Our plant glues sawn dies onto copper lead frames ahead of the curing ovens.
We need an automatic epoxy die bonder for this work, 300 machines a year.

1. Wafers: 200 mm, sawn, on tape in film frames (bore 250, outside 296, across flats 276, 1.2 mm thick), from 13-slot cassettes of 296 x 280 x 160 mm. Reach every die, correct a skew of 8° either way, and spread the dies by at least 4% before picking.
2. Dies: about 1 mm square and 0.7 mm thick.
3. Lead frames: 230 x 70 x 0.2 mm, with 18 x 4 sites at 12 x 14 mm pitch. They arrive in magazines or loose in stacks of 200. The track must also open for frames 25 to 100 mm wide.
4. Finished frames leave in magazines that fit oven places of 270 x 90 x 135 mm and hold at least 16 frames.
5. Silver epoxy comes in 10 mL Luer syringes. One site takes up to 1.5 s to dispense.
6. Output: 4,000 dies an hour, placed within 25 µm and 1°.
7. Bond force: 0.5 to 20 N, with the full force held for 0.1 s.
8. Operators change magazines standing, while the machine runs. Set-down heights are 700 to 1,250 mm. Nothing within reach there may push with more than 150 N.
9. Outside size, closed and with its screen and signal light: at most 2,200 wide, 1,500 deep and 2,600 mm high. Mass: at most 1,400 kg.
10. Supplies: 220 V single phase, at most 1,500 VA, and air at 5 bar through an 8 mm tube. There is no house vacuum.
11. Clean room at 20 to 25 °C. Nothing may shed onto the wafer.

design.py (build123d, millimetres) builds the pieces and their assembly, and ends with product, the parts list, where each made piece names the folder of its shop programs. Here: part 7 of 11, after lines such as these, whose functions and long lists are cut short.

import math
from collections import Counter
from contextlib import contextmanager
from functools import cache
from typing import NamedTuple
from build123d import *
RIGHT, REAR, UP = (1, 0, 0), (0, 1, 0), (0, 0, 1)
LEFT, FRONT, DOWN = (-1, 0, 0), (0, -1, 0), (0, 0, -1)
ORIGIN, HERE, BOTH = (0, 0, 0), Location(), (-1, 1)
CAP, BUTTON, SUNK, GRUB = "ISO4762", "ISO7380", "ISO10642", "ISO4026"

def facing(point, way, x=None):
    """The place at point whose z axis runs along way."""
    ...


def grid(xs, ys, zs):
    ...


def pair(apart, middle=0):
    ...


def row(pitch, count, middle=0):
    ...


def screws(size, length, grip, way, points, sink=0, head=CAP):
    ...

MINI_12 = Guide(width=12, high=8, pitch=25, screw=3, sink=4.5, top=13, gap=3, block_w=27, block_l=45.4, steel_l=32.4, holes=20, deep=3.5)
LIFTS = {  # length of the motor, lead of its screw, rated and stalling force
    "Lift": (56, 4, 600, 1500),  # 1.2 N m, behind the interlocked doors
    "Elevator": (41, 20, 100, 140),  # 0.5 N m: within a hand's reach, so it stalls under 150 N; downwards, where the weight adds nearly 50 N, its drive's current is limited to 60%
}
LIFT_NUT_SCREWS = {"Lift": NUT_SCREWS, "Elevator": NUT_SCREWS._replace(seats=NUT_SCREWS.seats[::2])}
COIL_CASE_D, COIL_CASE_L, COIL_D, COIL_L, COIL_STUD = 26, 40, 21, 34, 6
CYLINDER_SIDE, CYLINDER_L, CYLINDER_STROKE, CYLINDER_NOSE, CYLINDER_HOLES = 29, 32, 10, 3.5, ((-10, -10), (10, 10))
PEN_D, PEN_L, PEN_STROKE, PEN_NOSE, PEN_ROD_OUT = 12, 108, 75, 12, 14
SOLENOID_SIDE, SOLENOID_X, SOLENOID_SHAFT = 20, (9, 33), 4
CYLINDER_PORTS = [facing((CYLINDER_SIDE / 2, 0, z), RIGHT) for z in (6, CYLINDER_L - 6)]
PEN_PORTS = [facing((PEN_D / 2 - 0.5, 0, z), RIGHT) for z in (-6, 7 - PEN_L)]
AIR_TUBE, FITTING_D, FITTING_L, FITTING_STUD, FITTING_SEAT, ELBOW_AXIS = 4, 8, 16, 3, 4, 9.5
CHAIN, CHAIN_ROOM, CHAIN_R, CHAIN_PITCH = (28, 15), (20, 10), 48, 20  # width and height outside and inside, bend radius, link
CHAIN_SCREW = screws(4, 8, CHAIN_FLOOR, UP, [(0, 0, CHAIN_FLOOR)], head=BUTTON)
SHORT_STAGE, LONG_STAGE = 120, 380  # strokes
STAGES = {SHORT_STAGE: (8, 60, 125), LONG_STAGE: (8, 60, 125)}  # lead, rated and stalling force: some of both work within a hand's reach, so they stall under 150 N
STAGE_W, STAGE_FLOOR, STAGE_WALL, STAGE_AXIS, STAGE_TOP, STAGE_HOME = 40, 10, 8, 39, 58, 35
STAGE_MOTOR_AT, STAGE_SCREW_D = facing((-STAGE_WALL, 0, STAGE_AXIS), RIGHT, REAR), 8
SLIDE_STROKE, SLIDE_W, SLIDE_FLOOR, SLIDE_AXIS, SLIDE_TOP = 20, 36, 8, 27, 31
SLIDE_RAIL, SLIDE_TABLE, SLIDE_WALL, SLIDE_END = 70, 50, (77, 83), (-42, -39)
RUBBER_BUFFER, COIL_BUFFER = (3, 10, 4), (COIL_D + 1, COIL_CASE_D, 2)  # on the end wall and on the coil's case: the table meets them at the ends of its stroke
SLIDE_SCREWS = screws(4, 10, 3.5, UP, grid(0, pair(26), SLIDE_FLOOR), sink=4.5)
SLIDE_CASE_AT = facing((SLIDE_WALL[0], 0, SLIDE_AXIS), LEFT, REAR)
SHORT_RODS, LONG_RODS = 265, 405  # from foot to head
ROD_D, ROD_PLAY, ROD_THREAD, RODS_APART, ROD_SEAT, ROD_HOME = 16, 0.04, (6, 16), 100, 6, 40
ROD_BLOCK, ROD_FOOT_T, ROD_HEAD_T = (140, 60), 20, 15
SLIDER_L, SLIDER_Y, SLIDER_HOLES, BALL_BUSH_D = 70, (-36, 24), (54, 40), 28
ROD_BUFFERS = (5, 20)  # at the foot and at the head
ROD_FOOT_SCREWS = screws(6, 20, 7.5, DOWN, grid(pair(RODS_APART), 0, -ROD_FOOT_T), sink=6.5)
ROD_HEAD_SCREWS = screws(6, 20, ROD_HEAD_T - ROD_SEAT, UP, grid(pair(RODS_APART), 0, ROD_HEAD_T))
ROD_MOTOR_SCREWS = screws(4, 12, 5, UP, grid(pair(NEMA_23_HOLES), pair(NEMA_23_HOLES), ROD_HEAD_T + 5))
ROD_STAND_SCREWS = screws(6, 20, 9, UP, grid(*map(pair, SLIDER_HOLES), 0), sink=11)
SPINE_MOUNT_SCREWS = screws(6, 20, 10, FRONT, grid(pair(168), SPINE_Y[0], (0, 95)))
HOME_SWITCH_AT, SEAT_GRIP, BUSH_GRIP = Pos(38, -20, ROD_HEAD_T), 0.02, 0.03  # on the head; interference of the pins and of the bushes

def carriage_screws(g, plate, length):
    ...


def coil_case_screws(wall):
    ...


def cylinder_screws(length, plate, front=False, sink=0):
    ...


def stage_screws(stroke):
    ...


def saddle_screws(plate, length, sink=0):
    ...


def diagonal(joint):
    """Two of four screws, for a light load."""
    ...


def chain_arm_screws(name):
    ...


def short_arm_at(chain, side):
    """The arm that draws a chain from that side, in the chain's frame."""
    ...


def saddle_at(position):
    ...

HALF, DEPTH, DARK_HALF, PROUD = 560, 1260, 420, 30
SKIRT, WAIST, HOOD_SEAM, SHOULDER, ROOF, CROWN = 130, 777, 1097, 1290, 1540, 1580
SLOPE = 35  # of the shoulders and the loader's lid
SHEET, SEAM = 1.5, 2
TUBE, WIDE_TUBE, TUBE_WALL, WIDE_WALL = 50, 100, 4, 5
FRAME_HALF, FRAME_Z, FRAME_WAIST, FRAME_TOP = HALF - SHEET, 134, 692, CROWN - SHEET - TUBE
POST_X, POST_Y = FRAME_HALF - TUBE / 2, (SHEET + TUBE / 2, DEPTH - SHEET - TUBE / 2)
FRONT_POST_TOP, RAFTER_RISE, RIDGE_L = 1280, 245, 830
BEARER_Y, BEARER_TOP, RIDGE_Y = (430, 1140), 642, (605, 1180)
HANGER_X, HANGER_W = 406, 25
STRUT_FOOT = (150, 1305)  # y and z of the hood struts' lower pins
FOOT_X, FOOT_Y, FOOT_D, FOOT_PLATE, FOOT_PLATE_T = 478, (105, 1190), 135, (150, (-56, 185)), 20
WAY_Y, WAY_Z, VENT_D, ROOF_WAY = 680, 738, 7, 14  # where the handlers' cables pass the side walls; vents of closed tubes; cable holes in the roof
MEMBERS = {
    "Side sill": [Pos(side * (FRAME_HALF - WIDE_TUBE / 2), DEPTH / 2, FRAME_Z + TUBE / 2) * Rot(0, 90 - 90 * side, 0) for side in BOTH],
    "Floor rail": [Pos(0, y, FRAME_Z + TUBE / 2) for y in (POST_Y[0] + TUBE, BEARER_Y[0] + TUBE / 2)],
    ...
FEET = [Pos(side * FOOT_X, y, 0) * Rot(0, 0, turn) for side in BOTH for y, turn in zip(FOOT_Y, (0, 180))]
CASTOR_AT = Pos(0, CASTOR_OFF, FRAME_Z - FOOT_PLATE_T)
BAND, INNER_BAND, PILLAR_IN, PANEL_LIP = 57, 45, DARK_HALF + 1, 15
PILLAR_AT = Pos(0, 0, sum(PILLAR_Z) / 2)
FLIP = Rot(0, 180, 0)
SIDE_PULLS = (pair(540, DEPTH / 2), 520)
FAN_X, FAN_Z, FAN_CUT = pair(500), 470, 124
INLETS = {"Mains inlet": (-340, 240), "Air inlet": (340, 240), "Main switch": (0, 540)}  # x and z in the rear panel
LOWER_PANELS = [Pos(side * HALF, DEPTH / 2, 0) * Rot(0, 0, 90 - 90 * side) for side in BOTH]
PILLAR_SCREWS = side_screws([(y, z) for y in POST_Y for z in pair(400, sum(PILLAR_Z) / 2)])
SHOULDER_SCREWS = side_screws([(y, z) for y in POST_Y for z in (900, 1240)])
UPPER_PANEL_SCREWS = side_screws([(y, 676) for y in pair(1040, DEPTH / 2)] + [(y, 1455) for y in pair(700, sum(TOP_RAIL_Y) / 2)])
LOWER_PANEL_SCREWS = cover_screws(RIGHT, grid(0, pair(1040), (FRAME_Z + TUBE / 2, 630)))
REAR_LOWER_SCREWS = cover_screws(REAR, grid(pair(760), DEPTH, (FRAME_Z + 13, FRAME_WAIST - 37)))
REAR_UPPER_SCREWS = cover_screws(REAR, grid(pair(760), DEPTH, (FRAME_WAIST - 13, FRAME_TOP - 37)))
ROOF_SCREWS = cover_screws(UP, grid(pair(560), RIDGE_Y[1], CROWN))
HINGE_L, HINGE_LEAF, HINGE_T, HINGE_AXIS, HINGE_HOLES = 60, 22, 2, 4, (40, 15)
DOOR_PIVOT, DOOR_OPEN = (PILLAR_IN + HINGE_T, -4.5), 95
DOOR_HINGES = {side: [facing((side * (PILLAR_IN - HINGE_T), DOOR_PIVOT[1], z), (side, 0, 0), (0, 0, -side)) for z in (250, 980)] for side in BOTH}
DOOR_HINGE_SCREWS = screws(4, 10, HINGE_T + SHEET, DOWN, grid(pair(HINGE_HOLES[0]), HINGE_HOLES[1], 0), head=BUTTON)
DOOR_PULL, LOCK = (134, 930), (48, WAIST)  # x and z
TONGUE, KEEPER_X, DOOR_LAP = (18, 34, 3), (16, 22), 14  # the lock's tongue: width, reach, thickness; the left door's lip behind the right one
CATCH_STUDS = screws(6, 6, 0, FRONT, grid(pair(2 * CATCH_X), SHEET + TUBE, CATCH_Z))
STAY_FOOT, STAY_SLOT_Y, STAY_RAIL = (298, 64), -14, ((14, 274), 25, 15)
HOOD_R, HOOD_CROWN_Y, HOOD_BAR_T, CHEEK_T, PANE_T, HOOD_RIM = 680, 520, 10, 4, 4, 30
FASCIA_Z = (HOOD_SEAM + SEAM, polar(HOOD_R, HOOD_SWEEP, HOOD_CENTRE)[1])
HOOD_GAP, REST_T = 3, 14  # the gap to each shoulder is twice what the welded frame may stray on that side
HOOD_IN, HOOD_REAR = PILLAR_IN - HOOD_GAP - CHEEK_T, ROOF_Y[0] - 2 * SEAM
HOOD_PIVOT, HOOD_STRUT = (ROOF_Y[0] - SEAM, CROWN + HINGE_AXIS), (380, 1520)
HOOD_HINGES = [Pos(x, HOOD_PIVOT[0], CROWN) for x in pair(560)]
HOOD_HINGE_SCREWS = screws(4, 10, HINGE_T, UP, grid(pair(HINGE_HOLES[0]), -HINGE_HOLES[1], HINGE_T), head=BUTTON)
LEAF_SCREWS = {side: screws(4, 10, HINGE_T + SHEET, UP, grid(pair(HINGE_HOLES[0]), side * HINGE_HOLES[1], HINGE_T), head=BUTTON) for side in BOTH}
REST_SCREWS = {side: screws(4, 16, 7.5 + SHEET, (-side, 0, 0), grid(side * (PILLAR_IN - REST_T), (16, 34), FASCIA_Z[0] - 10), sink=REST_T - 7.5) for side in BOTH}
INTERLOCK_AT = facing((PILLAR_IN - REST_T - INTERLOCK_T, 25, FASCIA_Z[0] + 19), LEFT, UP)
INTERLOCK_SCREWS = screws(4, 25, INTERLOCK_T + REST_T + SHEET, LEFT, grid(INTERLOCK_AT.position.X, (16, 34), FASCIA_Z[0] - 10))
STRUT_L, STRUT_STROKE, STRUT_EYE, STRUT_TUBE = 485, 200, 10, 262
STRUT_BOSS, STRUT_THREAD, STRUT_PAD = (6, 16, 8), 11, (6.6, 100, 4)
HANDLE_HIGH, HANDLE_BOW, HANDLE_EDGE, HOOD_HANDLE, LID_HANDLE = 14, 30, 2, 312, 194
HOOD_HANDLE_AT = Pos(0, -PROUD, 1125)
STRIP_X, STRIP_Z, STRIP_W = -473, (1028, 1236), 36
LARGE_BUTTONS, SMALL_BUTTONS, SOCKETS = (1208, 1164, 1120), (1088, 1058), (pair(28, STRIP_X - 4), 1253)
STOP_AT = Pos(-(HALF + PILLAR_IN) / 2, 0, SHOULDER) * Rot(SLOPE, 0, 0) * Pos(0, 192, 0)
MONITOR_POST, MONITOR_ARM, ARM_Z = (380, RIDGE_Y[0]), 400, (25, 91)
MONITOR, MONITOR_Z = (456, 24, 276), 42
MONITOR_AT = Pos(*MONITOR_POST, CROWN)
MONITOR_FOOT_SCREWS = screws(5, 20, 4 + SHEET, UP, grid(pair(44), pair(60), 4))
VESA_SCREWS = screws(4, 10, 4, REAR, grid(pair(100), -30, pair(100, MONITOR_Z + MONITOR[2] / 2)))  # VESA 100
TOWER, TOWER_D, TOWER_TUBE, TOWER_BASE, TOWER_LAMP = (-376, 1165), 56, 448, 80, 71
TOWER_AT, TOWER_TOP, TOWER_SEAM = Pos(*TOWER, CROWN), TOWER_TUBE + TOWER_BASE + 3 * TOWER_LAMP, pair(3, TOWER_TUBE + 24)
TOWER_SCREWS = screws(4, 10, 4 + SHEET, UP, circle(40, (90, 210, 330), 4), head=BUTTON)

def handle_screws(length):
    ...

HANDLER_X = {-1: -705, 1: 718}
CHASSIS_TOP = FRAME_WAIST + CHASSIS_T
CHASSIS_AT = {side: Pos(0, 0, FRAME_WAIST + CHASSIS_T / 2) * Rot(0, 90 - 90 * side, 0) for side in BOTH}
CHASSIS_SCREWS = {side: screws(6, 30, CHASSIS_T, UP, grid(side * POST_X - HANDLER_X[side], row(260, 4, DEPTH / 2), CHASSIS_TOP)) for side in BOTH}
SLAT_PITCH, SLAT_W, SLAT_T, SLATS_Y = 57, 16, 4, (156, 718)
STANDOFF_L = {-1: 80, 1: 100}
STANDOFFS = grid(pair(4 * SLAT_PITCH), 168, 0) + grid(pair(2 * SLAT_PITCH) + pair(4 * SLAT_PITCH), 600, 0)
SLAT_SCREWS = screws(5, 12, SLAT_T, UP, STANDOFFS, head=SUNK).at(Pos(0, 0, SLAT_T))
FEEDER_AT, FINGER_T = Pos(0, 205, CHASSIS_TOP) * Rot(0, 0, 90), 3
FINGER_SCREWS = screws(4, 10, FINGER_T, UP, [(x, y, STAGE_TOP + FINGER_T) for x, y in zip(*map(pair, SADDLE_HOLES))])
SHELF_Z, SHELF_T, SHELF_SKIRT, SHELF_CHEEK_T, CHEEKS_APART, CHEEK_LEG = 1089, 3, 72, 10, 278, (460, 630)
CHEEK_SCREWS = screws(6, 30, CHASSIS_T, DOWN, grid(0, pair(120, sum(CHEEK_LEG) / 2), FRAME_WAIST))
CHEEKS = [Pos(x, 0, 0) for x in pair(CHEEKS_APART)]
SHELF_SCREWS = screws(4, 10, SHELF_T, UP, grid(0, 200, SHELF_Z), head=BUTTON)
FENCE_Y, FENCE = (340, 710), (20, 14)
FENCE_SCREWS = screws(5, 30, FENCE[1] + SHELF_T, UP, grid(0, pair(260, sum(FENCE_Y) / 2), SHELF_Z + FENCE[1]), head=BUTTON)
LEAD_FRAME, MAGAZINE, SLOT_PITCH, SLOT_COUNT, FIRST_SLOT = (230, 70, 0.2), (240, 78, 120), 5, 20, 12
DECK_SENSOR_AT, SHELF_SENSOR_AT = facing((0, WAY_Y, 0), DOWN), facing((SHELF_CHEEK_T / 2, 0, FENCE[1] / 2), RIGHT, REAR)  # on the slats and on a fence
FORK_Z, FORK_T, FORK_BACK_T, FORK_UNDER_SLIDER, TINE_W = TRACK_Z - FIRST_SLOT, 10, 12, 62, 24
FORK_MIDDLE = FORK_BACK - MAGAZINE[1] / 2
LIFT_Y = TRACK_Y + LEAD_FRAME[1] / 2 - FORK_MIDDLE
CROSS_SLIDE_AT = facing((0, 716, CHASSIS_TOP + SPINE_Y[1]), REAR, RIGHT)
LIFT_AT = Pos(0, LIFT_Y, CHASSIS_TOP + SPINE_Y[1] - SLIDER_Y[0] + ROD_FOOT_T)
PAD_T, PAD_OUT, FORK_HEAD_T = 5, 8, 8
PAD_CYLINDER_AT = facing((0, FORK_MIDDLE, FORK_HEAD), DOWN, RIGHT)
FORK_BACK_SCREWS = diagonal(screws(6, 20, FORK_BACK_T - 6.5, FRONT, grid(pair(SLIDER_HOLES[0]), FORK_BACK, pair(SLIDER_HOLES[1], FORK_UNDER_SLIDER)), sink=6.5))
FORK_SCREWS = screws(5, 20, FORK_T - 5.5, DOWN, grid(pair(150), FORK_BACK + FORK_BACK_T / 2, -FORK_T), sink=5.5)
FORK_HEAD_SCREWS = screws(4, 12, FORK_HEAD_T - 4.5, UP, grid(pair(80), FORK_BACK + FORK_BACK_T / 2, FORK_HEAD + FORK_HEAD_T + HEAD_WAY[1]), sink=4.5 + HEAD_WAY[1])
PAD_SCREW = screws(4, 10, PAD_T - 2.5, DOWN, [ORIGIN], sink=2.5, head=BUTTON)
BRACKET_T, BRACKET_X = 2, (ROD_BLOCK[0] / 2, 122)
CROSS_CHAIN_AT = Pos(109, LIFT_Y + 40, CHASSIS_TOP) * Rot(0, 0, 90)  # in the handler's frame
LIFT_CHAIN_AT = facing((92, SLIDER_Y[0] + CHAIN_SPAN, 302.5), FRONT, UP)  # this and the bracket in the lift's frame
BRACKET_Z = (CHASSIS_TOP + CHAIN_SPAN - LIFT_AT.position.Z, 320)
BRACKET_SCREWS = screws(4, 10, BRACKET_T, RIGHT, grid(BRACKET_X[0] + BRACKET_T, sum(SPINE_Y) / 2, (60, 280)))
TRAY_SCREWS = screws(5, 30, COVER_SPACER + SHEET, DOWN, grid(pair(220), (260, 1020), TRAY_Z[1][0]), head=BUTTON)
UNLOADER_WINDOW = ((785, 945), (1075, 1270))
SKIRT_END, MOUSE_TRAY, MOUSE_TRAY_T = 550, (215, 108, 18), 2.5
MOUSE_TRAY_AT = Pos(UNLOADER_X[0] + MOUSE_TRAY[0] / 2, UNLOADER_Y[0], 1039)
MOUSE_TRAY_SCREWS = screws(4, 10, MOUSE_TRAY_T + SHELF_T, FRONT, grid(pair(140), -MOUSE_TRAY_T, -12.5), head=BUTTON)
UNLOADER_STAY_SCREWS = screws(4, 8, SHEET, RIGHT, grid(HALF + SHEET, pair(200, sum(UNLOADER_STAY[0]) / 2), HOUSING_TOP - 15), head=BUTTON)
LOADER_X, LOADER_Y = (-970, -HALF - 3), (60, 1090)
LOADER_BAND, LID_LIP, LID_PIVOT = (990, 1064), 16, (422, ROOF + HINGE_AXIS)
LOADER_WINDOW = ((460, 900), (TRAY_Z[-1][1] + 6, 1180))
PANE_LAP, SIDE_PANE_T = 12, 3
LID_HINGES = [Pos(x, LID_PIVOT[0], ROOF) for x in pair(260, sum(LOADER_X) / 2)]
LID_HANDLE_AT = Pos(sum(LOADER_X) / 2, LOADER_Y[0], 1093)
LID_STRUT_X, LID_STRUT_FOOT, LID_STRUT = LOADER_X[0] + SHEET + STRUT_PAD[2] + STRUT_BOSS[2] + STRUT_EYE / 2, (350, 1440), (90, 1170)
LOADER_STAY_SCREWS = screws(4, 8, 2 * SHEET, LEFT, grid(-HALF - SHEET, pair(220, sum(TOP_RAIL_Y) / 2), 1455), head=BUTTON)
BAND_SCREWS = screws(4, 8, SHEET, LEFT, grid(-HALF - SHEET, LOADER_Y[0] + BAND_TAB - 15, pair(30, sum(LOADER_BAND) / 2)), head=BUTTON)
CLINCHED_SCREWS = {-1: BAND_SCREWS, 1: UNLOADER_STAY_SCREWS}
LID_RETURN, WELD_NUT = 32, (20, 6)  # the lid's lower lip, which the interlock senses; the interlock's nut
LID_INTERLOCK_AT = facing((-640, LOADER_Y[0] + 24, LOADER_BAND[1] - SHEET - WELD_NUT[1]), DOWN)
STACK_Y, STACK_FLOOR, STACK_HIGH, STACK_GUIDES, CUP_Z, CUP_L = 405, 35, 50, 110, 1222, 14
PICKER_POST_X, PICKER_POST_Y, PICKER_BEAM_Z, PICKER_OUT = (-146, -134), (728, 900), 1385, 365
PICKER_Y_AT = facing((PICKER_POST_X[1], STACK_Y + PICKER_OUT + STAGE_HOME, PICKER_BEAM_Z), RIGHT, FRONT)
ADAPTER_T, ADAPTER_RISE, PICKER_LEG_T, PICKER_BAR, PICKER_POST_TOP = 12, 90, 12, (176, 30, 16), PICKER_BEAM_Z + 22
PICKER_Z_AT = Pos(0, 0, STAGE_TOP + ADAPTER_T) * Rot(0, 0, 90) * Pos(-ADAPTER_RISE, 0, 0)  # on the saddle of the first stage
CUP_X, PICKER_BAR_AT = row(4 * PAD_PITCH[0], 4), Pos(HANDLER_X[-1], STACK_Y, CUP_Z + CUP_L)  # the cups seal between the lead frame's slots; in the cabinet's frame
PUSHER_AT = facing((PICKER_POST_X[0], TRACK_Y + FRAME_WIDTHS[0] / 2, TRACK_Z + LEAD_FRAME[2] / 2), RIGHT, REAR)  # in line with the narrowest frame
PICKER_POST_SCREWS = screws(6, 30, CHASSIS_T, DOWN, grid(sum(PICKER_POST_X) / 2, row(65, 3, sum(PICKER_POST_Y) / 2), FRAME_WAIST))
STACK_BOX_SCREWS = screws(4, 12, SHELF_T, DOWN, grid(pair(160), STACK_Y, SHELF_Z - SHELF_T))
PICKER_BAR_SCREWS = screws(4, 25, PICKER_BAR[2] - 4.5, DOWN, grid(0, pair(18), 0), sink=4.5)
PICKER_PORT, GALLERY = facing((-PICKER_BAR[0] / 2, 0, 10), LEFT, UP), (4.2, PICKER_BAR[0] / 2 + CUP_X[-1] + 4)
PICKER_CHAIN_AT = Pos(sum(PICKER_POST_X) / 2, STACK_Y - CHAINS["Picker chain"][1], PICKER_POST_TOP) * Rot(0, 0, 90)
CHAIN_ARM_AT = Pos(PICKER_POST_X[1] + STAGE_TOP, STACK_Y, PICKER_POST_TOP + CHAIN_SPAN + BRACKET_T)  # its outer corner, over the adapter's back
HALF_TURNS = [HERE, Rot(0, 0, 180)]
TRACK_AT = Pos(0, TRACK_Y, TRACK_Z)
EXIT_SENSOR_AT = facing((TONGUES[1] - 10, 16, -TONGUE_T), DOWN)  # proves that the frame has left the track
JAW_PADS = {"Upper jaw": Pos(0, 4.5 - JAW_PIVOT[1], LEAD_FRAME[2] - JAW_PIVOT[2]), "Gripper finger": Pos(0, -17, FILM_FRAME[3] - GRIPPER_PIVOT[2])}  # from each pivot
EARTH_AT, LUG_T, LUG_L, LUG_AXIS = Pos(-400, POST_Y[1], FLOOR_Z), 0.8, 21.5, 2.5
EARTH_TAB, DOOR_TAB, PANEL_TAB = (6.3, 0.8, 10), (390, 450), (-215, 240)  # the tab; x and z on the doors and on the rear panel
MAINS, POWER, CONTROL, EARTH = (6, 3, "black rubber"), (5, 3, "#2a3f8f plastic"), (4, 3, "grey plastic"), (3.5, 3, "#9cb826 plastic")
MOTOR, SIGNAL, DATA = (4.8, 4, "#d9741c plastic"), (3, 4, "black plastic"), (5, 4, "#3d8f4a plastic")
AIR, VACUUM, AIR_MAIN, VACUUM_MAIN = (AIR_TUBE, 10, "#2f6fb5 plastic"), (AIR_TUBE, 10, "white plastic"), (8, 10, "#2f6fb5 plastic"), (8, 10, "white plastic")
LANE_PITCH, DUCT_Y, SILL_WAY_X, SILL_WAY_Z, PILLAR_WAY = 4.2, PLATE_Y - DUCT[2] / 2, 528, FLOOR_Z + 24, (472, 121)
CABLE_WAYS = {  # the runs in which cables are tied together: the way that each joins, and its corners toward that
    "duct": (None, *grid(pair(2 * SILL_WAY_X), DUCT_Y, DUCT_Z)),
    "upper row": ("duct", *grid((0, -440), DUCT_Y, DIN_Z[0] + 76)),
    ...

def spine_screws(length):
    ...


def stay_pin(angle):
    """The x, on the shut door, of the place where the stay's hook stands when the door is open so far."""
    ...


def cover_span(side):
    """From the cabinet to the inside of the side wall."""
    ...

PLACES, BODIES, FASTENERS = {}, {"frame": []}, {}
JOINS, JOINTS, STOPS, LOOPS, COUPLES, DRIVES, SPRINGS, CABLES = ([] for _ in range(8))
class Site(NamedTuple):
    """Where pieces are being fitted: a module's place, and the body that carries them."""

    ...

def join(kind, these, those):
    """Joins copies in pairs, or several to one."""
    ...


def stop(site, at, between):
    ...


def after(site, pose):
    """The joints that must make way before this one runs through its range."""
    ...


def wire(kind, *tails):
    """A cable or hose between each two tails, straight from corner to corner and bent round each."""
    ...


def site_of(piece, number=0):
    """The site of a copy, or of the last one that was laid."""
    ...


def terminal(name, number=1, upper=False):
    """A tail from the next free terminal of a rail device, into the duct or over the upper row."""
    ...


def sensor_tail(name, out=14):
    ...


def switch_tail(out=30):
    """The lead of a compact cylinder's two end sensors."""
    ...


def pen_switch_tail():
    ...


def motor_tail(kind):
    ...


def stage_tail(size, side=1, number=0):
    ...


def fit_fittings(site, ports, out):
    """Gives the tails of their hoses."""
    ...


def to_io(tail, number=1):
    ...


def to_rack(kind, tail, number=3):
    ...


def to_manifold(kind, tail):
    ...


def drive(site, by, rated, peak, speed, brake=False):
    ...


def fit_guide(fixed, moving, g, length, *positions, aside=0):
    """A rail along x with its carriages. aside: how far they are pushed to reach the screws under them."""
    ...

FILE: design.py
def fit_stage(site, name, stroke, position, travel=None, slide=None, **more):
    """An actuator whose saddle stands at position. slide: the axis of which it is the second actuator. Gives the saddle's site."""
    size, (lead, *forces) = "Short" if stroke == SHORT_STAGE else "Long", STAGES[stroke]
    moving = site.on(slide) if slide else site.slide(name, RIGHT, travel or (-position, stroke - position), (STAGE_HOME + position, 0, STAGE_AXIS))
    rotor, saddle = site.hinge(name + " screw", RIGHT, at=(0, 0, STAGE_AXIS)), moving.at(saddle_at(position))
    names = site.step(site.lay(f"{size} actuator") + rotor.lay(f"{size} actuator screw", STAGE_MOTOR_AT) + saddle.lay(f"{size} actuator saddle"))
    site.screw(stage_screws(stroke), **more)
    COUPLES.append({"follows": rotor.body, "drive": moving.body, "ratio": -360 / lead, "between": names[1:], "unit": True})
    if not slide:
        drive(moving, names[:2], *forces, 200)  # 0.18 N m at rest, half of it at speed
    return saddle


def fit_coil_slide(site, name, way=UP, light=True):
    """Its base comes in from way. light: it carries only a syringe. Gives the table's site."""
    table = site.slide(name, RIGHT, pair(SLIDE_STROKE), (0, 0, SLIDE_AXIS))
    base = site.put("Slide base", way=way)
    pad = site.put("Rubber buffer", facing((SLIDE_END[1], 0, SLIDE_TOP - RUBBER_BUFFER[1] / 2), RIGHT))
    site.screw(SLIDE_SCREWS)
    fit_guide(site.at(Pos(0, 0, SLIDE_FLOOR)), table, MINI_12, SLIDE_RAIL, 0, aside=26)
    with site.group(name):
        motor = site.step(site.lay("Voice coil case", SLIDE_CASE_AT) + table.lay("Voice coil", facing((SLIDE_TABLE / 2, 0, SLIDE_AXIS), LEFT)))
        ring = site.put("Coil buffer", SLIDE_CASE_AT * Pos(0, 0, COIL_CASE_L), way=LEFT)
        plate = table.put("Slide table", way=LEFT)
    join("glue", pad + ring, base + motor[:1])
    for end, buffer in zip(pair(SLIDE_STROKE), (pad, ring)):
        stop(table, end, plate + buffer)
    joint = carriage_screws(MINI_12, SLIDE_TOP - SLIDE_FLOOR - MINI_12.top, 8).at(Pos(0, 0, SLIDE_FLOOR))
    table.screw(diagonal(joint) if light else joint)
    site.screw(coil_case_screws(6).at(SLIDE_CASE_AT))
    drive(table, motor, 9, 28, 300)
    return table


def fit_rod_slide(site, name, kind, length, position, way):
    """A rod slide whose slider stands at position; it comes in from way. Gives the slider's site."""
    size, (_, lead, *forces) = "Short" if length == SHORT_RODS else "Long", LIFTS[kind]
    travel = (-position, length - sum(ROD_BUFFERS) - SLIDER_L - position)
    slider = site.slide(name, UP, travel, (0, 0, ROD_HOME + position)).at(Pos(0, 0, ROD_HOME + position))
    head, rods = site.at(Pos(0, 0, length)), [Pos(x, 0, 0) for x in pair(RODS_APART)]
    with site.group(name, way):
        foot = site.put("Rod foot")
        join("press", site.put("Bush 8", Pos(0, 0, -8)), foot)
        guides = site.put(f"{size} guide rod", *rods)
        site.screw(ROD_FOOT_SCREWS)
        buffers = site.put("Foot buffer", rods[0], travel=length + ROD_SEAT)
        with site.group(name + " slider", travel=length):
            body = slider.put("Slider")
            bushes = slider.put("Ball bush", *(rod * Pos(0, 0, -SLIDER_L / 2) for rod in rods))
            join("press", bushes, body)
        buffers = buffers + head.put("Head buffer", rods[0] * Pos(0, 0, -ROD_BUFFERS[1]))
        join("press", buffers, guides[:1])
        for end, buffer in zip(travel, buffers):
            stop(slider, end, [bushes[0], buffer])
        head.put("Rod head")
        head.screw(ROD_HEAD_SCREWS)
        motor = head.lay(f"{kind} motor", Pos(0, 0, ROD_HEAD_T))
        _, screw, nut = site.spindle(slider, UP, ORIGIN, -360 / lead, (f"{size} {kind.lower()} screw", facing((0, 0, length + ROD_HEAD_T), DOWN)), (f"{kind} nut", Pos(0, 0, SLIDER_L / 2)))
        site.step(motor + screw + nut, travel=length + 30)
        head.screw(ROD_MOTOR_SCREWS if kind == "Lift" else diagonal(ROD_MOTOR_SCREWS))
        slider.screw(LIFT_NUT_SCREWS[kind].at(Pos(0, 0, SLIDER_L / 2)), path=[site.way((0, 0, 17)), site.way((0, -60, 0))])
        site.put(f"{size} spine", way=REAR)
        site.screw(spine_screws(length))
        head.put("Home switch", HOME_SWITCH_AT, travel=40)
    drive(slider, motor + screw, *forces, 60, brake=True)
    return slider


def lay_cylinder(site, rod, out):
    """The compact cylinder along z, with its rod out by so much."""
    names = site.lay("Compact cylinder") + site.on(rod).lay("Compact cylinder rod", Pos(0, 0, out))
    drive(rod, names, 75, 100, 100)  # pulling and pushing at 5 bar
    return names


def fit_pen_cylinder(site, name):
    rod = site.slide(name, UP, (0, PEN_STROKE))
    drive(rod, site.step(site.lay("Pen cylinder") + rod.lay("Pen cylinder rod"), DOWN), 33, 39, 200)
    return rod


def fit_jaw(site, name, piece, side, opens, way):
    """A jaw on the shaft of a rotary solenoid, which stands on that side of it."""
    jaw, turn = site.hinge(name, RIGHT, sorted((0, opens))), Rot(0, 0, 90 - 90 * side)
    with site.group(name, way):
        motor = site.step(site.lay("Jaw solenoid", turn) + jaw.lay("Jaw solenoid shaft", turn * facing((SOLENOID_X[0], 0, 0), LEFT, UP)))
        lever = jaw.put(piece, way=(-side, 0, 0))
        join("glue", lever, motor[1:])  # on the flat, with retaining compound
        join("glue", jaw.put("Jaw pad", JAW_PADS[piece], way=DOWN), lever)
    drive(jaw, motor, 0.05, 0.05, 600)

def fit_frame(site):
    def weld(name, way, *onto):
        """Puts the members of that name; onto: for each of them, the copies that it is welded to."""
        names = site.put(name, *MEMBERS[name], way=way)
        for copy, others in zip(names, onto):
            join("weld", others, [copy])
        return names

    def each(*lists):
        return [list(names) for names in zip(*lists)]

    sills = weld("Side sill", UP)
    floor = weld("Floor rail", UP, sills, sills)
    front = weld("Front post", FRONT, *each(sills))
    rear = weld("Rear post", REAR, *each(sills))
    waist = weld("Waist rail", UP, *each(front, rear))
    bearers = weld("Bearer", UP, waist, waist)
    join("weld", site.put("Base seat", *(Pos(0, y, BEARER_TOP) for y in BEARER_Y)), bearers)
    door_rail = weld("Front rail", UP, waist)
    join("weld", site.put("Lock keeper"), door_rail)
    join("weld", site.put("Pillar channel", *(Pos(side * (FRAME_HALF - TUBE), PILLAR_WAY[1], 0) * Rot(0, 0, 90 - 90 * side) for side in BOTH), way=REAR), waist)
    back = weld("Rear rail", REAR, rear, rear, rear)
    top = weld("Top rail", UP, *each(rear))
    rafters = site.put("Rafter", *(Pos(side * POST_X, SHEET + TUBE, FRONT_POST_TOP - 5) * Rot(SLOPE, 0, 0) for side in BOTH))
    join("weld", rafters + rafters, front + top)
    roof = weld("Roof rail", UP, top)
    weld("Hinge beam", UP, roof)
    weld("Tower beam", UP, back[2:])
    weld("Door jamb", FRONT, floor[:1] + door_rail, floor[:1] + door_rail)
    join("weld", site.put("Strut hanger", *(Pos(side * HANGER_X, *STRUT_FOOT) * Rot(SLOPE, 0, 90 - 90 * side) for side in BOTH)), rafters)
    plates = site.put("Foot plate", *(foot * Pos(0, 0, FRAME_Z - FOOT_PLATE_T) for foot in FEET), way=DOWN)
    join("weld", plates, [sill for sill in sills for _ in FOOT_Y])
    earth = site.at(EARTH_AT)
    join("weld", earth.put("Earth stud"), back[:1])
    for k, turn in enumerate(HALF_TURNS):
        earth.put("Ring terminal", Pos(0, 0, 1 + k * LUG_T) * turn)
    earth.put("Nut M6", Pos(0, 0, 1 + 2 * LUG_T))
    join("glue", site.put("Cable sleeve", *(Pos(side * POST_X, WAY_Y, FRAME_WAIST) for side in BOTH)), waist)  # sleeves and bushes are bedded in adhesive sealant
    for beam, (x, _), out in (("Hinge beam", MONITOR_POST, REAR), ("Tower beam", TOWER, FRONT)):
        join("glue", site.put("Roof bush", MEMBERS[beam][0] * facing((x, out[1] * WIDE_TUBE / 2, 0), out), way=out), [f"{beam}-1"])
    for k, foot in enumerate(FEET):
        with site.group(f"foot {k + 1}", DOWN):
            site.step(site.lay("Foot", foot) + site.lay("Foot pad", foot))
            site.put("Foot nut", foot * Pos(0, 0, FRAME_Z - FOOT_PLATE_T - 10))
    site.put("Castor", *(foot * CASTOR_AT for foot in FEET), way=DOWN)


def fit_panel_part(site, piece, place, size, grip=SHEET):
    part = site.at(place)
    names = part.put(piece)
    part.put(f"Panel nut M{size}", facing((0, 0, -grip), DOWN), way=DOWN, travel=50)
    return names


def fit_side_panels(site):
    for side, name in zip(BOTH, ("Left", "Right")):
        out = (side, 0, 0)
        with site.group(f"{name} upper panel".lower(), out):
            panel = site.put(f"{name} upper panel", Pos(side * HALF, 0, 0))
            join("snap", site.put("Large grommet", facing((side * HALF, WAY_Y, WAY_Z), out), way=out), panel)
            if side > 0:
                join("snap", site.put("Small grommet", facing((HALF, sum(FENCE_Y) / 2, SHELF_Z + FENCE[1] / 2), out), way=out), panel)
            join("press", site.put("Clinch nut", *(seat * facing((0, 0, -2 * SHEET), DOWN) for seat in CLINCHED_SCREWS[side].seats), way=(-side, 0, 0)), panel)  # held by sheet that flows into its undercut, not by interference
        site.screw(UPPER_PANEL_SCREWS[side])
        turn = PILLAR_AT * (HERE if side > 0 else FLIP)
        site.put("Front pillar", turn, way=FRONT)
        site.put("Rear pillar", turn, way=REAR)
        site.screw(PILLAR_SCREWS[side])
        with site.group(f"{name} shoulder".lower(), travel=800):
            strip = site.put(f"{name} shoulder")
            join("weld", site.put("Outer band", Pos(side * (HALF - SHEET / 2), 0, 0), way=(side, 0, 0)), strip)
            join("weld", site.put("Inner band", Pos(side * (PILLAR_IN + SHEET / 2), 0, 0), way=(-side, 0, 0)), strip)
            if side < 0:
                fit_controls(site)
        site.screw(SHOULDER_SCREWS[side])
    site.at(TRACK_AT).put("Frame sensor", EXIT_SENSOR_AT, way=DOWN)
    to_io(sensor_tail("Frame sensor").on(site).via(z=WAY_Z).into("handler", 1), 2)


def fit_controls(site):
    site.put("Switch strip", Pos(STRIP_X, 0, sum(STRIP_Z) / 2), way=FRONT)
    for piece, z in zip(("Power lamp", "Off button", "On button", "Reset button", "Light button"), LARGE_BUTTONS + SMALL_BUTTONS):
        fit_panel_part(site, piece, facing((STRIP_X, -1, z), FRONT), 22 if z in LARGE_BUTTONS else 16, SHEET + 1)
    for x in SOCKETS[0]:
        fit_panel_part(site, "Wrist strap socket", facing((x, 0, SOCKETS[1]), FRONT), 8)
    collar = site.at(STOP_AT)
    head = collar.slide("stop button", DOWN, (0, 5), holds_by=["Stop collar-1", "Stop mushroom-1"])
    stop(head, 5, collar.step(collar.lay("Stop collar") + head.lay("Stop mushroom")))
    collar.put("Panel nut M22", facing((0, 0, -SHEET), DOWN), way=DOWN, travel=50)


def fit_lower_covers(site):
    for k, place in enumerate(LOWER_PANELS):
        panel = site.at(place)
        with panel.group(f"lower panel {k + 1}", RIGHT):
            sheet = panel.put("Lower panel")
            join("snap", panel.put("Side pull", *(facing((0, y - DEPTH / 2, SIDE_PULLS[1]), RIGHT, UP) for y in SIDE_PULLS[0]), way=RIGHT), sheet)
        panel.screw(LOWER_PANEL_SCREWS)
    with site.group("rear panel", REAR):
        sheet = site.put("Rear lower panel", Pos(0, DEPTH, 0))
        join("snap", site.put("Fan", *(facing((x, DEPTH, FAN_Z), REAR, RIGHT) for x in FAN_X), way=REAR), sheet)
        join("weld", site.put("Earth tab", facing((PANEL_TAB[0], DEPTH - SHEET, PANEL_TAB[1]), FRONT), way=FRONT), sheet)
        wire(EARTH, site_of("Earth tab").tail((0, 0, EARTH_TAB[2])).on(site).via(y=CABLE_WAYS["mains"][1][1]).into("mains"), terminal("Terminal row"))
        for (piece, (x, z)), size in zip(INLETS.items(), (22, 16, 22)):
            fit_panel_part(site, piece, facing((x, DEPTH, z), REAR, RIGHT), size)
    site.put("Rear upper panel", Pos(0, DEPTH, 0), way=REAR)
    site.screw(REAR_LOWER_SCREWS, REAR_UPPER_SCREWS)


def fit_stay(site, door, side):
    foot, hook = Vector(side * STAY_FOOT[0], STAY_FOOT[1], FRAME_WAIST), Vector(side * stay_pin(0), STAY_SLOT_Y, FRAME_WAIST)
    stay = site.hinge(door.body + " stay", UP, at=foot, lifts_off=True)
    LOOPS.append({"between": [door.body, stay.body], "type": "slot", "at": site.point(hook), "axis": UP, "along": RIGHT})
    return stay.put("Door stay", facing(foot, UP, hook - foot), path=[[0, 0, TUBE], [side * 40, 0, 0], [0, 170, 0], [0, 0, -250], [side * 800, 0, 0]])


def fit_doors(site):
    catches = site.put("Door catch", *CATCH_STUDS.seats, way=FRONT)
    for side, name, catch in zip(BOTH, ("Left door", "Right door"), catches):
        door = site.hinge(name.lower(), (0, 0, side), (0, DOOR_OPEN), (side * DOOR_PIVOT[0], DOOR_PIVOT[1], WAIST), holds_by="hand")  # a magnet in its catch holds it shut
        with site.group(name.lower(), FRONT):
            sheet = door.put(name, Pos(0, -PROUD, 0))
            for place in DOOR_HINGES[side]:
                leaves = site.step(door.lay("Moving leaf", place) + site.lay("Fixed leaf", place), REAR)
                join("weld", leaves[:1], sheet)  # plug welds
            rail = door.put("Stay rail", Pos(0, 0, FRAME_WAIST - BRACKET_T / 2) * Rot(0, 90 - 90 * side, 0), way=REAR)
            join("weld", rail + door.put("Earth tab", facing((side * DOOR_TAB[0], SHEET - PROUD, DOOR_TAB[1]), REAR), way=REAR), sheet)
            join("snap", door.put("Door pull", facing((side * DOOR_PULL[0], -PROUD, DOOR_PULL[1]), FRONT, RIGHT), way=FRONT), sheet)
            if side > 0:
                lock = door.at(facing((LOCK[0], -PROUD, LOCK[1]), FRONT, RIGHT))
                tongue = lock.hinge("door lock", DOWN, holds_by=["Lock-1", "Lock plug-1"])  # stops inside the lock leave it a quarter turn
                lock.step(lock.lay("Lock") + tongue.lay("Lock plug"))
                lock.put("Panel nut M19", facing((0, 0, -SHEET), DOWN), way=DOWN, travel=50)
                tongue.put("Lock tongue", Pos(0, 0, -PROUD - 1 - TONGUE[2]), way=DOWN)
                tongue.screw(screws(4, 10, TONGUE[2], DOWN, [(0, 0, -PROUD - 1 - TONGUE[2])], head=BUTTON))
        site.screw(DOOR_HINGE_SCREWS.at(*DOOR_HINGES[side]))
        stop(door, 0, sheet + [catch])
        if side < 0:
            after(door, {"right door": DOOR_OPEN})
        stop(door, DOOR_OPEN, rail + fit_stay(site, door, side))
        lead = site_of("Earth tab").tail((0, 0, EARTH_TAB[2]), out=30).on(site).to((side * (DOOR_TAB[0] - 60), 60, DOOR_TAB[1])).via(y=PILLAR_WAY[1])
        wire(EARTH, lead.into("pillar", side), terminal("Terminal row"))


def strut_opening(pivot, foot, head):
    """The angle by which a lid has opened when its struts are right out."""
    a, b = math.dist(pivot, foot), math.dist(pivot, head)
    shut, wide = (math.degrees(math.acos((a * a + b * b - c * c) / (2 * a * b))) for c in (math.dist(foot, head), STRUT_L))
    return round(wide - shut - 0.01, 2)


def fit_strut(site, lid, name, x, foot, head, side, via, out):
    """A gas strut in the plane x. Its eyes are pinned to faces on that side of it. It comes in from out, past via."""
    def way_in(end, first):
        return [list(first), [b - a - c for a, b, c in zip((x, *end), via, first)], [500 * v for v in out]]

    along = (0, head[0] - foot[0], head[1] - foot[1])
    barrel = site.hinge(name, RIGHT, at=(x, *foot))
    rod = barrel.slide(name + " rod", Vector(along).normalized(), (0, round(STRUT_L - math.dist(foot, head), 2)), (x, *head))
    LOOPS.append({"between": [rod.body, lid.body], "at": [x, *head], "axis": RIGHT})
    names = barrel.lay("Strut tube", facing((x, *foot), along, RIGHT)) + rod.lay("Strut rod", facing((x, *head), along, RIGHT))
    site.step(names, path=way_in(min(foot, head), (-side * 20, 0, 0)))
    for end, owner in ((foot, site), (head, lid)):
        seat = owner.at(facing((x + side * STRUT_EYE / 2, *end), (-side, 0, 0)))
        seat.put("Strut pin", path=way_in(end, (-side * 24, 0, 0)))
    return names


def fit_hood(site):
    site.put("Roof", Pos(0, 0, CROWN))
    site.screw(ROOF_SCREWS)
    rests = []
    for side in BOTH:
        rests += site.put("Hood rest", Pos(side * (PILLAR_IN - REST_T / 2), 25, FASCIA_Z[0] - 10) * Rot(0, 0, 90 - 90 * side), way=(-side, 0, 0))
    site.put("Interlock plate", INTERLOCK_AT, way=LEFT, travel=30)
    site.screw(REST_SCREWS[-1], INTERLOCK_SCREWS)
    site.put("Interlock switch", INTERLOCK_AT, way=LEFT, travel=20)
    wire(CONTROL, sensor_tail("Interlock switch").on(site).via(y=PILLAR_WAY[1]).into("pillar", 1), terminal("Terminal row", 2))
    wide = strut_opening(HOOD_PIVOT, STRUT_FOOT, HOOD_STRUT)
    hood, joint = site.hinge("hood", LEFT, (0, wide), (0, *HOOD_PIVOT)), JOINTS[-1]
    with site.group("hood", travel=500):
        bar = hood.put("Hood bar", Pos(0, HOOD_CROWN_Y, CROWN))
        bow = hood.put("Hood bow", way=FRONT)
        fascia = hood.put("Hood fascia", way=DOWN)
        join("weld", bar + fascia, bow)
        for side in BOTH:
            cheek = hood.put("Hood cheek", Pos(side * (HOOD_IN + CHEEK_T / 2), 0, 0), way=(side, 0, 0))
            join("weld", bar + bow + fascia + hood.put("Strut boss", facing((side * HOOD_IN, *HOOD_STRUT), (-side, 0, 0)), way=DOWN), cheek)
        join("glue", hood.put("Hood pane"), bow)  # elastic glazing adhesive
        hood.put("Hood handle", HOOD_HANDLE_AT, way=FRONT)
        hood.screw(handle_screws(HOOD_HANDLE).at(HOOD_HANDLE_AT))
    for place in HOOD_HINGES:
        site.step(hood.lay("Moving leaf", place) + site.lay("Fixed leaf", place))
    hood.screw(HOOD_HINGE_SCREWS.at(*HOOD_HINGES))
    site.screw(LEAF_SCREWS[1].at(*HOOD_HINGES))
    for side, name in zip(BOTH, ("left strut", "right strut")):  # shut, 25 N m against the hood's 39; open, 51 against 36
        joint["holds_by"] = fit_strut(site, hood, name, side * (HANGER_X - STRUT_EYE / 2), STRUT_FOOT, HOOD_STRUT, side, (side * 380, 100, 815), FRONT)
    stop(hood, wide, joint["holds_by"])
    stop(hood, 0, cheek + rests[1:])


def fit_monitor_and_tower(site):
    join("glue", site.put("Roof bush", MONITOR_AT, TOWER_AT), ["Hinge beam-1", "Tower beam-1"])
    post = site.at(MONITOR_AT)
    arm = post.hinge("monitor arm", UP, at=(0, 0, sum(ARM_Z) / 2), holds_by=["Monitor post-1", "Monitor arm-1"])
    head = arm.at(Pos(MONITOR_ARM, 0, 0))
    post.step(post.lay("Monitor post") + arm.lay("Monitor arm") + head.lay("Monitor head"))
    post.screw(MONITOR_FOOT_SCREWS)
    place = Pos(0, -34, MONITOR_Z + MONITOR[2] / 2)
    head.step(head.lay("Monitor", place) + head.lay("Screen", place), FRONT)
    head.screw(VESA_SCREWS)
    tower, lamps = site.at(TOWER_AT), ("Green lamp", "Amber lamp", "Red lamp", "Tower cap")
    tower.step(tower.lay("Tower stem") + [tower.lay(lamp, Pos(0, 0, TOWER_TUBE + TOWER_BASE + k * TOWER_LAMP))[0] for k, lamp in enumerate(lamps)])
    tower.screw(TOWER_SCREWS)


def fit_chain(site, name):
    site.put(name, way=FRONT, travel=40)
    site.screw(CHAIN_SCREW)
    return site


def fit_drawn_chain(site, moving, name):
    """A drag chain and the short arm that draws it."""
    arm = site.on(moving).at(short_arm_at(name, -1))
    arm.put("Short chain arm", way=LEFT, travel=20)
    arm.screw(chain_arm_screws("Short chain arm"))
    site.put(name, way=RIGHT, travel=40)
    site.screw(CHAIN_SCREW, path=[site.way((0, 0, 30)), site.way((0, 40, 0)), [0, 0, 400]])
    return site


def fit_elevator(site, name, way):
    cross = fit_rod_slide(site.at(CROSS_SLIDE_AT), name + " y", "Elevator", SHORT_RODS, LIFT_Y - CROSS_SLIDE_AT.position.Y - ROD_HOME, FRONT)
    site.screw(SPINE_MOUNT_SCREWS.at(CROSS_SLIDE_AT))
    fixed = [(MOTOR, motor_tail("Elevator")), (SIGNAL, sensor_tail("Home switch"))]
    tower = site.on(cross).at(LIFT_AT)
    slider = fit_rod_slide(tower, name + " z", "Elevator", LONG_RODS, FORK_Z + FORK_UNDER_SLIDER - LIFT_AT.position.Z - ROD_HOME, UP)
    tower.screw(ROD_STAND_SCREWS)
    moving = [(MOTOR, motor_tail("Elevator")), (SIGNAL, sensor_tail("Home switch"))]
    after(cross, {slider.body: -150})
    cross_chain = fit_chain(site.at(CROSS_CHAIN_AT), "Cross chain")
    tower.put("Chain bracket", way=RIGHT)
    tower.screw(BRACKET_SCREWS)
    lift_chain = fit_chain(tower.at(LIFT_CHAIN_AT), "Lift chain")
    fork = slider.at(Pos(0, 0, -FORK_UNDER_SLIDER))
    fork.put("Fork back", way=FRONT)
    fork.screw(FORK_BACK_SCREWS)
    fork.put("Fork", way=FRONT)
    fork.screw(FORK_SCREWS)
    cylinder = fork.at(PAD_CYLINDER_AT)
    rod = cylinder.slide(name + " clamp", UP, (-PAD_OUT, 0))
    with site.group(name + " head"):
        fork.put("Fork head")
        cylinder.step(lay_cylinder(cylinder, rod, PAD_OUT))
        cylinder.screw(cylinder_screws(10, FORK_HEAD_T, sink=4.5))
        hoses = fit_fittings(cylinder, CYLINDER_PORTS, [LIFT_CHAIN_AT.position.X - CYLINDER_SIDE / 2 - FITTING_SEAT - y for y in pair(8)])
        pad = fork.on(rod).at(Pos(0, FORK_MIDDLE, MAGAZINE[2]))
        pad.put("Clamp pad", way=DOWN)
        pad.screw(PAD_SCREW)
    fork.screw(FORK_HEAD_SCREWS)
    join("rests", fork.put("Magazine", Pos(0, FORK_MIDDLE, 0), way=FRONT), [f"Fork-{len(PLACES['Fork'])}"])  # the cylinder's pad also presses it down
    lanes = row(4.8, 4)
    for hose, up, across in zip(hoses, pair(8), lanes[2:]):
        hose = hose.chained(lift_chain, "Lift chain", up, 40).on(tower).via(z=150).to((CROSS_CHAIN_AT.position.X - across, 25, 80))
        to_manifold(AIR, hose.chained(cross_chain, "Cross chain", across, 35).into(*way))
    lead = switch_tail(LIFT_CHAIN_AT.position.X - CYLINDER_SIDE / 2).chained(lift_chain, "Lift chain", 0, 40).on(tower).via(z=150).to((CROSS_CHAIN_AT.position.X, 25, 80))
    to_io(lead.chained(cross_chain, "Cross chain", 0, 35, inward=3.4).into(*way), 2)
    for (kind, tail), across in zip(moving, lanes[1::-1]):
        tail = tail.on(tower).via(y=LIFT_CHAIN_AT.position.Y + 8, x=CROSS_CHAIN_AT.position.X - across).to(*grid(CROSS_CHAIN_AT.position.X - across, LIFT_CHAIN_AT.position.Y - 3, (BRACKET_Z[1] + 20, 150))).to((CROSS_CHAIN_AT.position.X - across, 25, 80))
        to_rack(kind, tail.chained(cross_chain, "Cross chain", across, 35).into(*way))
    for (kind, tail), x in zip(fixed, pair(6, 84)):
        to_rack(kind, tail.on(site).via(x=x).to((x, 980, WAY_Z - 6)).into(*way))


def fit_output_shelf(site):
    tray = Site(MOUSE_TRAY_AT)
    with site.group("output shelf"):
        site.put("Output shelf", Pos(0, 0, SHELF_Z))
        tray.put("Mouse tray", way=FRONT)
        tray.screw(MOUSE_TRAY_SCREWS)
        tray.put("Thin nut M4", *(seat * facing((0, 0, -MOUSE_TRAY_SCREWS.grip), DOWN) for seat in MOUSE_TRAY_SCREWS.seats), way=REAR, travel=20)


def fit_handler(machine, side):
    name, site, way = "output" if side > 0 else "input", machine.at(Pos(HANDLER_X[side], 0, 0)), ("handler", side)
    with site.group(name + " handler", (side, 0, 0)):
        site.put("Chassis", CHASSIS_AT[side])
        fit_elevator(site, name + " elevator", way)
        saddle = fit_stage(site.at(FEEDER_AT), name + " feeder", LONG_STAGE, 20)
        saddle.put("Feeder fingers", Pos(0, 0, STAGE_TOP))
        saddle.screw(FINGER_SCREWS)
        to_rack(MOTOR, stage_tail("Long").on(site).to(*grid(-38, (260, 620), CHASSIS_TOP + 3)).into(*way))
        site.put(f"Standoff {STANDOFF_L[side]}", *(Pos(x, y, CHASSIS_TOP) for x, y, _ in STANDOFFS))
        deck = site.at(Pos(0, 0, CHASSIS_TOP + STANDOFF_L[side]))
        with deck.group(name + " deck"):
            slats = deck.put("Slat deck")
            join("weld", deck.put("Deck guide", *(Pos(0, sum(SLATS_Y) / 2, SLAT_T) * turn for turn in HALF_TURNS)), slats)  # stitch welds
            deck.put("Deck sensor", DECK_SENSOR_AT, way=DOWN)
        deck.screw(SLAT_SCREWS)
        site.put("Shelf cheek", *CHEEKS)
        site.screw(CHEEK_SCREWS.at(*CHEEKS))
        if side > 0:
            fit_output_shelf(site)
        else:
            fit_input_shelf(site)
        site.put("Fence", *(cheek * Pos(0, sum(FENCE_Y) / 2, SHELF_Z) * Rot(0, 0, turn) for cheek, turn in zip(CHEEKS, (180, 0))))
        site.screw(SHELF_SCREWS.at(*CHEEKS), FENCE_SCREWS.at(*CHEEKS))
        site_of("Fence", len(PLACES["Fence"]) - (side > 0)).at(SHELF_SENSOR_AT).put("Shelf sensor", travel=30)
        if side < 0:
            fit_stack_loader(site)
    joint = CHASSIS_SCREWS[side]
    for seats, past in ((joint.seats[:2], 25), (joint.seats[2:], 135)):
        site.screw(joint._replace(seats=seats), path=[[0, 0, 120], [0, past, 0], [0, 0, 510], [-side * 200, 0, 0], [0, 1100, 0]])
    for tail in (sensor_tail("Deck sensor"), sensor_tail("Shelf sensor", 12).on(machine).via(x=side * POST_X, z=WAY_Z)):
        wire(SIGNAL, tail.into(*way), terminal("Input output module", 2))


def fix_tray(site, side):
    """Screws a handler's cover to the underside of its chassis."""
    site.at(Pos(HANDLER_X[side], 0, 0)).screw(TRAY_SCREWS)


def weld_tray(site, side, name, window):
    wall = site.put(f"{name} side")
    pan, roof, ledge = (site.put(f"{name} {piece}", way=(-side, 0, 0), travel=450) for piece in ("pan", "roof", "ledge"))
    join("weld", pan + roof + ledge, wall)
    join("weld", roof + site.put("Tray spacer", *(Pos(HANDLER_X[side], 0, SHEET) * Pos(s.position) for s in TRAY_SCREWS.seats), travel=40), pan)
    pane = Pos(cover_span(side)[side > 0] - side * SIDE_PANE_T / 2, *(sum(v) / 2 for v in window))
    return wall, roof, pane


def fit_unloader_covers(site):
    with site.group("unloader cover", RIGHT, travel=400):
        wall, _, pane = weld_tray(site, 1, "Unloader", UNLOADER_WINDOW)
        join("glue", site.put("Unloader pane", pane, way=LEFT), wall)
    fix_tray(site, 1)
    site.screw(UNLOADER_STAY_SCREWS, path=[[25, 0, 0], [0, 0, -80], [0, -1100, 0]])
    tray = site.at(MOUSE_TRAY_AT)
    mat = tray.put("Mouse mat", Pos(0, -MOUSE_TRAY[1] / 2, 0))
    join("glue", mat, ["Mouse tray-1"])
    join("rests", tray.put("Mouse", Pos(0, -MOUSE_TRAY[1] / 2, 2)), mat)
    join("rests", site.put("Magazine", Pos(HANDLER_X[1], SLATS_Y[1] - 6 - MAGAZINE[1] / 2, SHELF_Z)), ["Output shelf-1"])


def fit_loader_covers(site):
    middle = sum(LOADER_X) / 2
    with site.group("loader cover", LEFT, travel=450):
        wall, roof, pane = weld_tray(site, -1, "Loader", LOADER_WINDOW)
        band = site.put("Loader band", way=RIGHT)
        foot = site.at(facing((LOADER_X[0] + SHEET, *LID_STRUT_FOOT), RIGHT))
        pad = foot.put("Strut pad")
        join("weld", band + pad, wall)
        join("weld", foot.put("Strut boss", Pos(0, 0, STRUT_PAD[2])), pad)
        join("weld", site.put("Lid bar", Pos(middle, LID_PIVOT[0] + HINGE_HOLES[1], ROOF - SHEET), way=DOWN), roof)
        join("weld", site.put("Interlock nut", LID_INTERLOCK_AT * Pos(0, 0, -WELD_NUT[1]), way=REAR), band)
        site.put("Interlock switch", LID_INTERLOCK_AT, path=[[0, 0, -15], [0, 200, 0]])
        join("glue", site.put("Loader pane", pane, way=RIGHT), wall)
        buffers = site.put("Rubber buffer", *(Pos(x, LOADER_Y[0] + 10, LOADER_BAND[1]) for x in pair(340, middle)))
        join("glue", buffers, band)
        fit_lid(site, buffers)
    fix_tray(site, -1)
    for seat in LOADER_STAY_SCREWS.seats:
        site.screw(LOADER_STAY_SCREWS._replace(seats=[seat]), path=[[-20, 0, 0], [0, 0, -150], [-25, 0, 0], [0, 135 - seat.position.Y, 0], [0, 0, -405], [0, -400, 0]])
    site.screw(BAND_SCREWS, path=[[-15, 0, 0], [0, 40, 0], [0, 0, -130], [0, -400, 0]])
    tail = sensor_tail("Interlock switch").on(site).via(x=-HALF - 30, y=140).via(x=-HALF - 6, y=CHEEK_LEG[0] - 60, z=WAY_Z + 12)
    tail = tail.to((-HALF - 18, CHEEK_LEG[0] - 15, WAY_Z + 12)).via(y=CHEEK_LEG[1] + 15)
    wire(CONTROL, tail.into("handler", -1), terminal("Terminal row", 2))


def fit_lid(site, buffers):
    middle = sum(LOADER_X) / 2
    lid, joint = site.hinge("loader lid", LEFT, (0, strut_opening(LID_PIVOT, LID_STRUT_FOOT, LID_STRUT)), (middle, *LID_PIVOT)), JOINTS[-1]
    with site.group("loader lid", travel=500):
        sheet = lid.put("Lid")
        for x, way in ((LOADER_X[0] + SHEET / 2, LEFT), (LOADER_X[1] - SHEET / 2, RIGHT)):
            join("weld", lid.put("Lid rib", Pos(x, 0, 0), way=way), sheet)
        join("weld", lid.put("Lid bar", Pos(middle, LID_PIVOT[0] - HINGE_HOLES[1], ROOF - SHEET), way=DOWN), sheet)
        lug = lid.put("Lid lug", Pos(LOADER_X[0] + SHEET, *LID_STRUT), way=REAR)
        join("weld", sheet + lid.put("Strut boss", facing((LOADER_X[0] + SHEET + STRUT_PAD[2], *LID_STRUT), RIGHT), way=REAR), lug)
        lid.put("Lid handle", LID_HANDLE_AT, way=FRONT)
        lid.screw(handle_screws(LID_HANDLE).at(LID_HANDLE_AT))
    for place in LID_HINGES:
        site.step(lid.lay("Moving leaf", place) + site.lay("Fixed leaf", place))
    lid.screw(LEAF_SCREWS[-1].at(*LID_HINGES))
    site.screw(LEAF_SCREWS[1].at(*LID_HINGES))
    joint["holds_by"] = fit_strut(site, lid, "lid strut", LID_STRUT_X, LID_STRUT_FOOT, LID_STRUT, -1, (middle, 300, 1170), RIGHT)  # shut, 3 N m against the lid's 10; open, 18 against 12
    stop(lid, 0, sheet + buffers[:1])


def fit_input_shelf(site):
    with site.group("input shelf"):
        site.put("Input shelf", Pos(0, 0, SHELF_Z))
        box = site.put("Stack box", Pos(0, STACK_Y, SHELF_Z))
        site.screw(STACK_BOX_SCREWS)
    join("rests", site.put("Frame stack", Pos(0, STACK_Y, SHELF_Z + STACK_FLOOR)), box)

def fit_stack_loader(site):
    with site.group("stack picker"):
        site.put("Picker post")
        fit_pen_cylinder(site.at(PUSHER_AT), "frame pusher").put("Pusher tip", Pos(0, 0, PEN_ROD_OUT))
        for hose in fit_fittings(site.at(PUSHER_AT), PEN_PORTS, (30, 65)):
            to_manifold(AIR, hose.into("picker"))
        to_io(pen_switch_tail().into("picker"), 2)
        across = fit_stage(site.at(PICKER_Y_AT), "picker y", LONG_STAGE, PICKER_OUT)
        to_rack(MOTOR, stage_tail("Long").on(site).via(y=PICKER_POST_Y[1], x=PICKER_POST_X[0] - 14).into("picker"))
        across.put("Picker adapter")
        across.screw(saddle_screws(ADAPTER_T, 16, 4.5))
        arm = site.on(across).at(CHAIN_ARM_AT)
        arm.put("Chain arm", way=LEFT)
        arm.screw(chain_arm_screws("Chain arm"))
        chain = site.at(PICKER_CHAIN_AT)
        chain.put("Picker chain", way=REAR)
        chain.screw(CHAIN_SCREW)
        down = fit_stage(across.at(PICKER_Z_AT), "picker z", SHORT_STAGE, 20)
        bar = Site(PICKER_BAR_AT).on(down)
        with site.group("picker bar", RIGHT):
            bar.put("Picker bar")
            bar.put("Picker leg")
            bar.screw(PICKER_BAR_SCREWS)
            bar.put("Suction cup", *(Pos(x, 0, 0) for x in CUP_X), way=DOWN)
            bar.put("Air elbow", PICKER_PORT, way=LEFT)
        down.screw(diagonal(saddle_screws(PICKER_LEG_T, 16, 4.5)))
    site.screw(PICKER_POST_SCREWS)
    middle, level = PICKER_CHAIN_AT.position.X - CHAIN_ARM_AT.position.X, -BRACKET_T - 1 - CHAIN[1] / 2
    to_rack(MOTOR, stage_tail("Short", -1).on(arm).to((0, -38, level)).chained(chain, "Picker chain", -4, 38).on(site).via(x=PICKER_POST_X[0] - 30).to((PICKER_POST_X[0] - 14, 840, PICKER_BEAM_Z)).into("picker"))
    hose = site_of("Air elbow").tail((FITTING_SEAT, 0, ELBOW_AXIS), RIGHT, 70).on(arm).to((-34, -100, -200), (-34, -100, -100), (middle - 4, -48, -70))  # a loop for the stroke
    to_manifold(VACUUM, hose.chained(chain, "Picker chain", 4, 48).on(site).via(x=PICKER_POST_X[0] - 24).to((PICKER_POST_X[0] - 8, 840, PICKER_BEAM_Z)).into("picker"))


FROM_THE_FRONT = [[0, 0, 100], [0, -800, 0]]


def fit_bearing(fixed, turning, name, place, way=UP):
    return fixed.step(fixed.lay(f"{name} outer ring", place) + fixed.on(turning).lay(f"{name} inner ring", place), way)
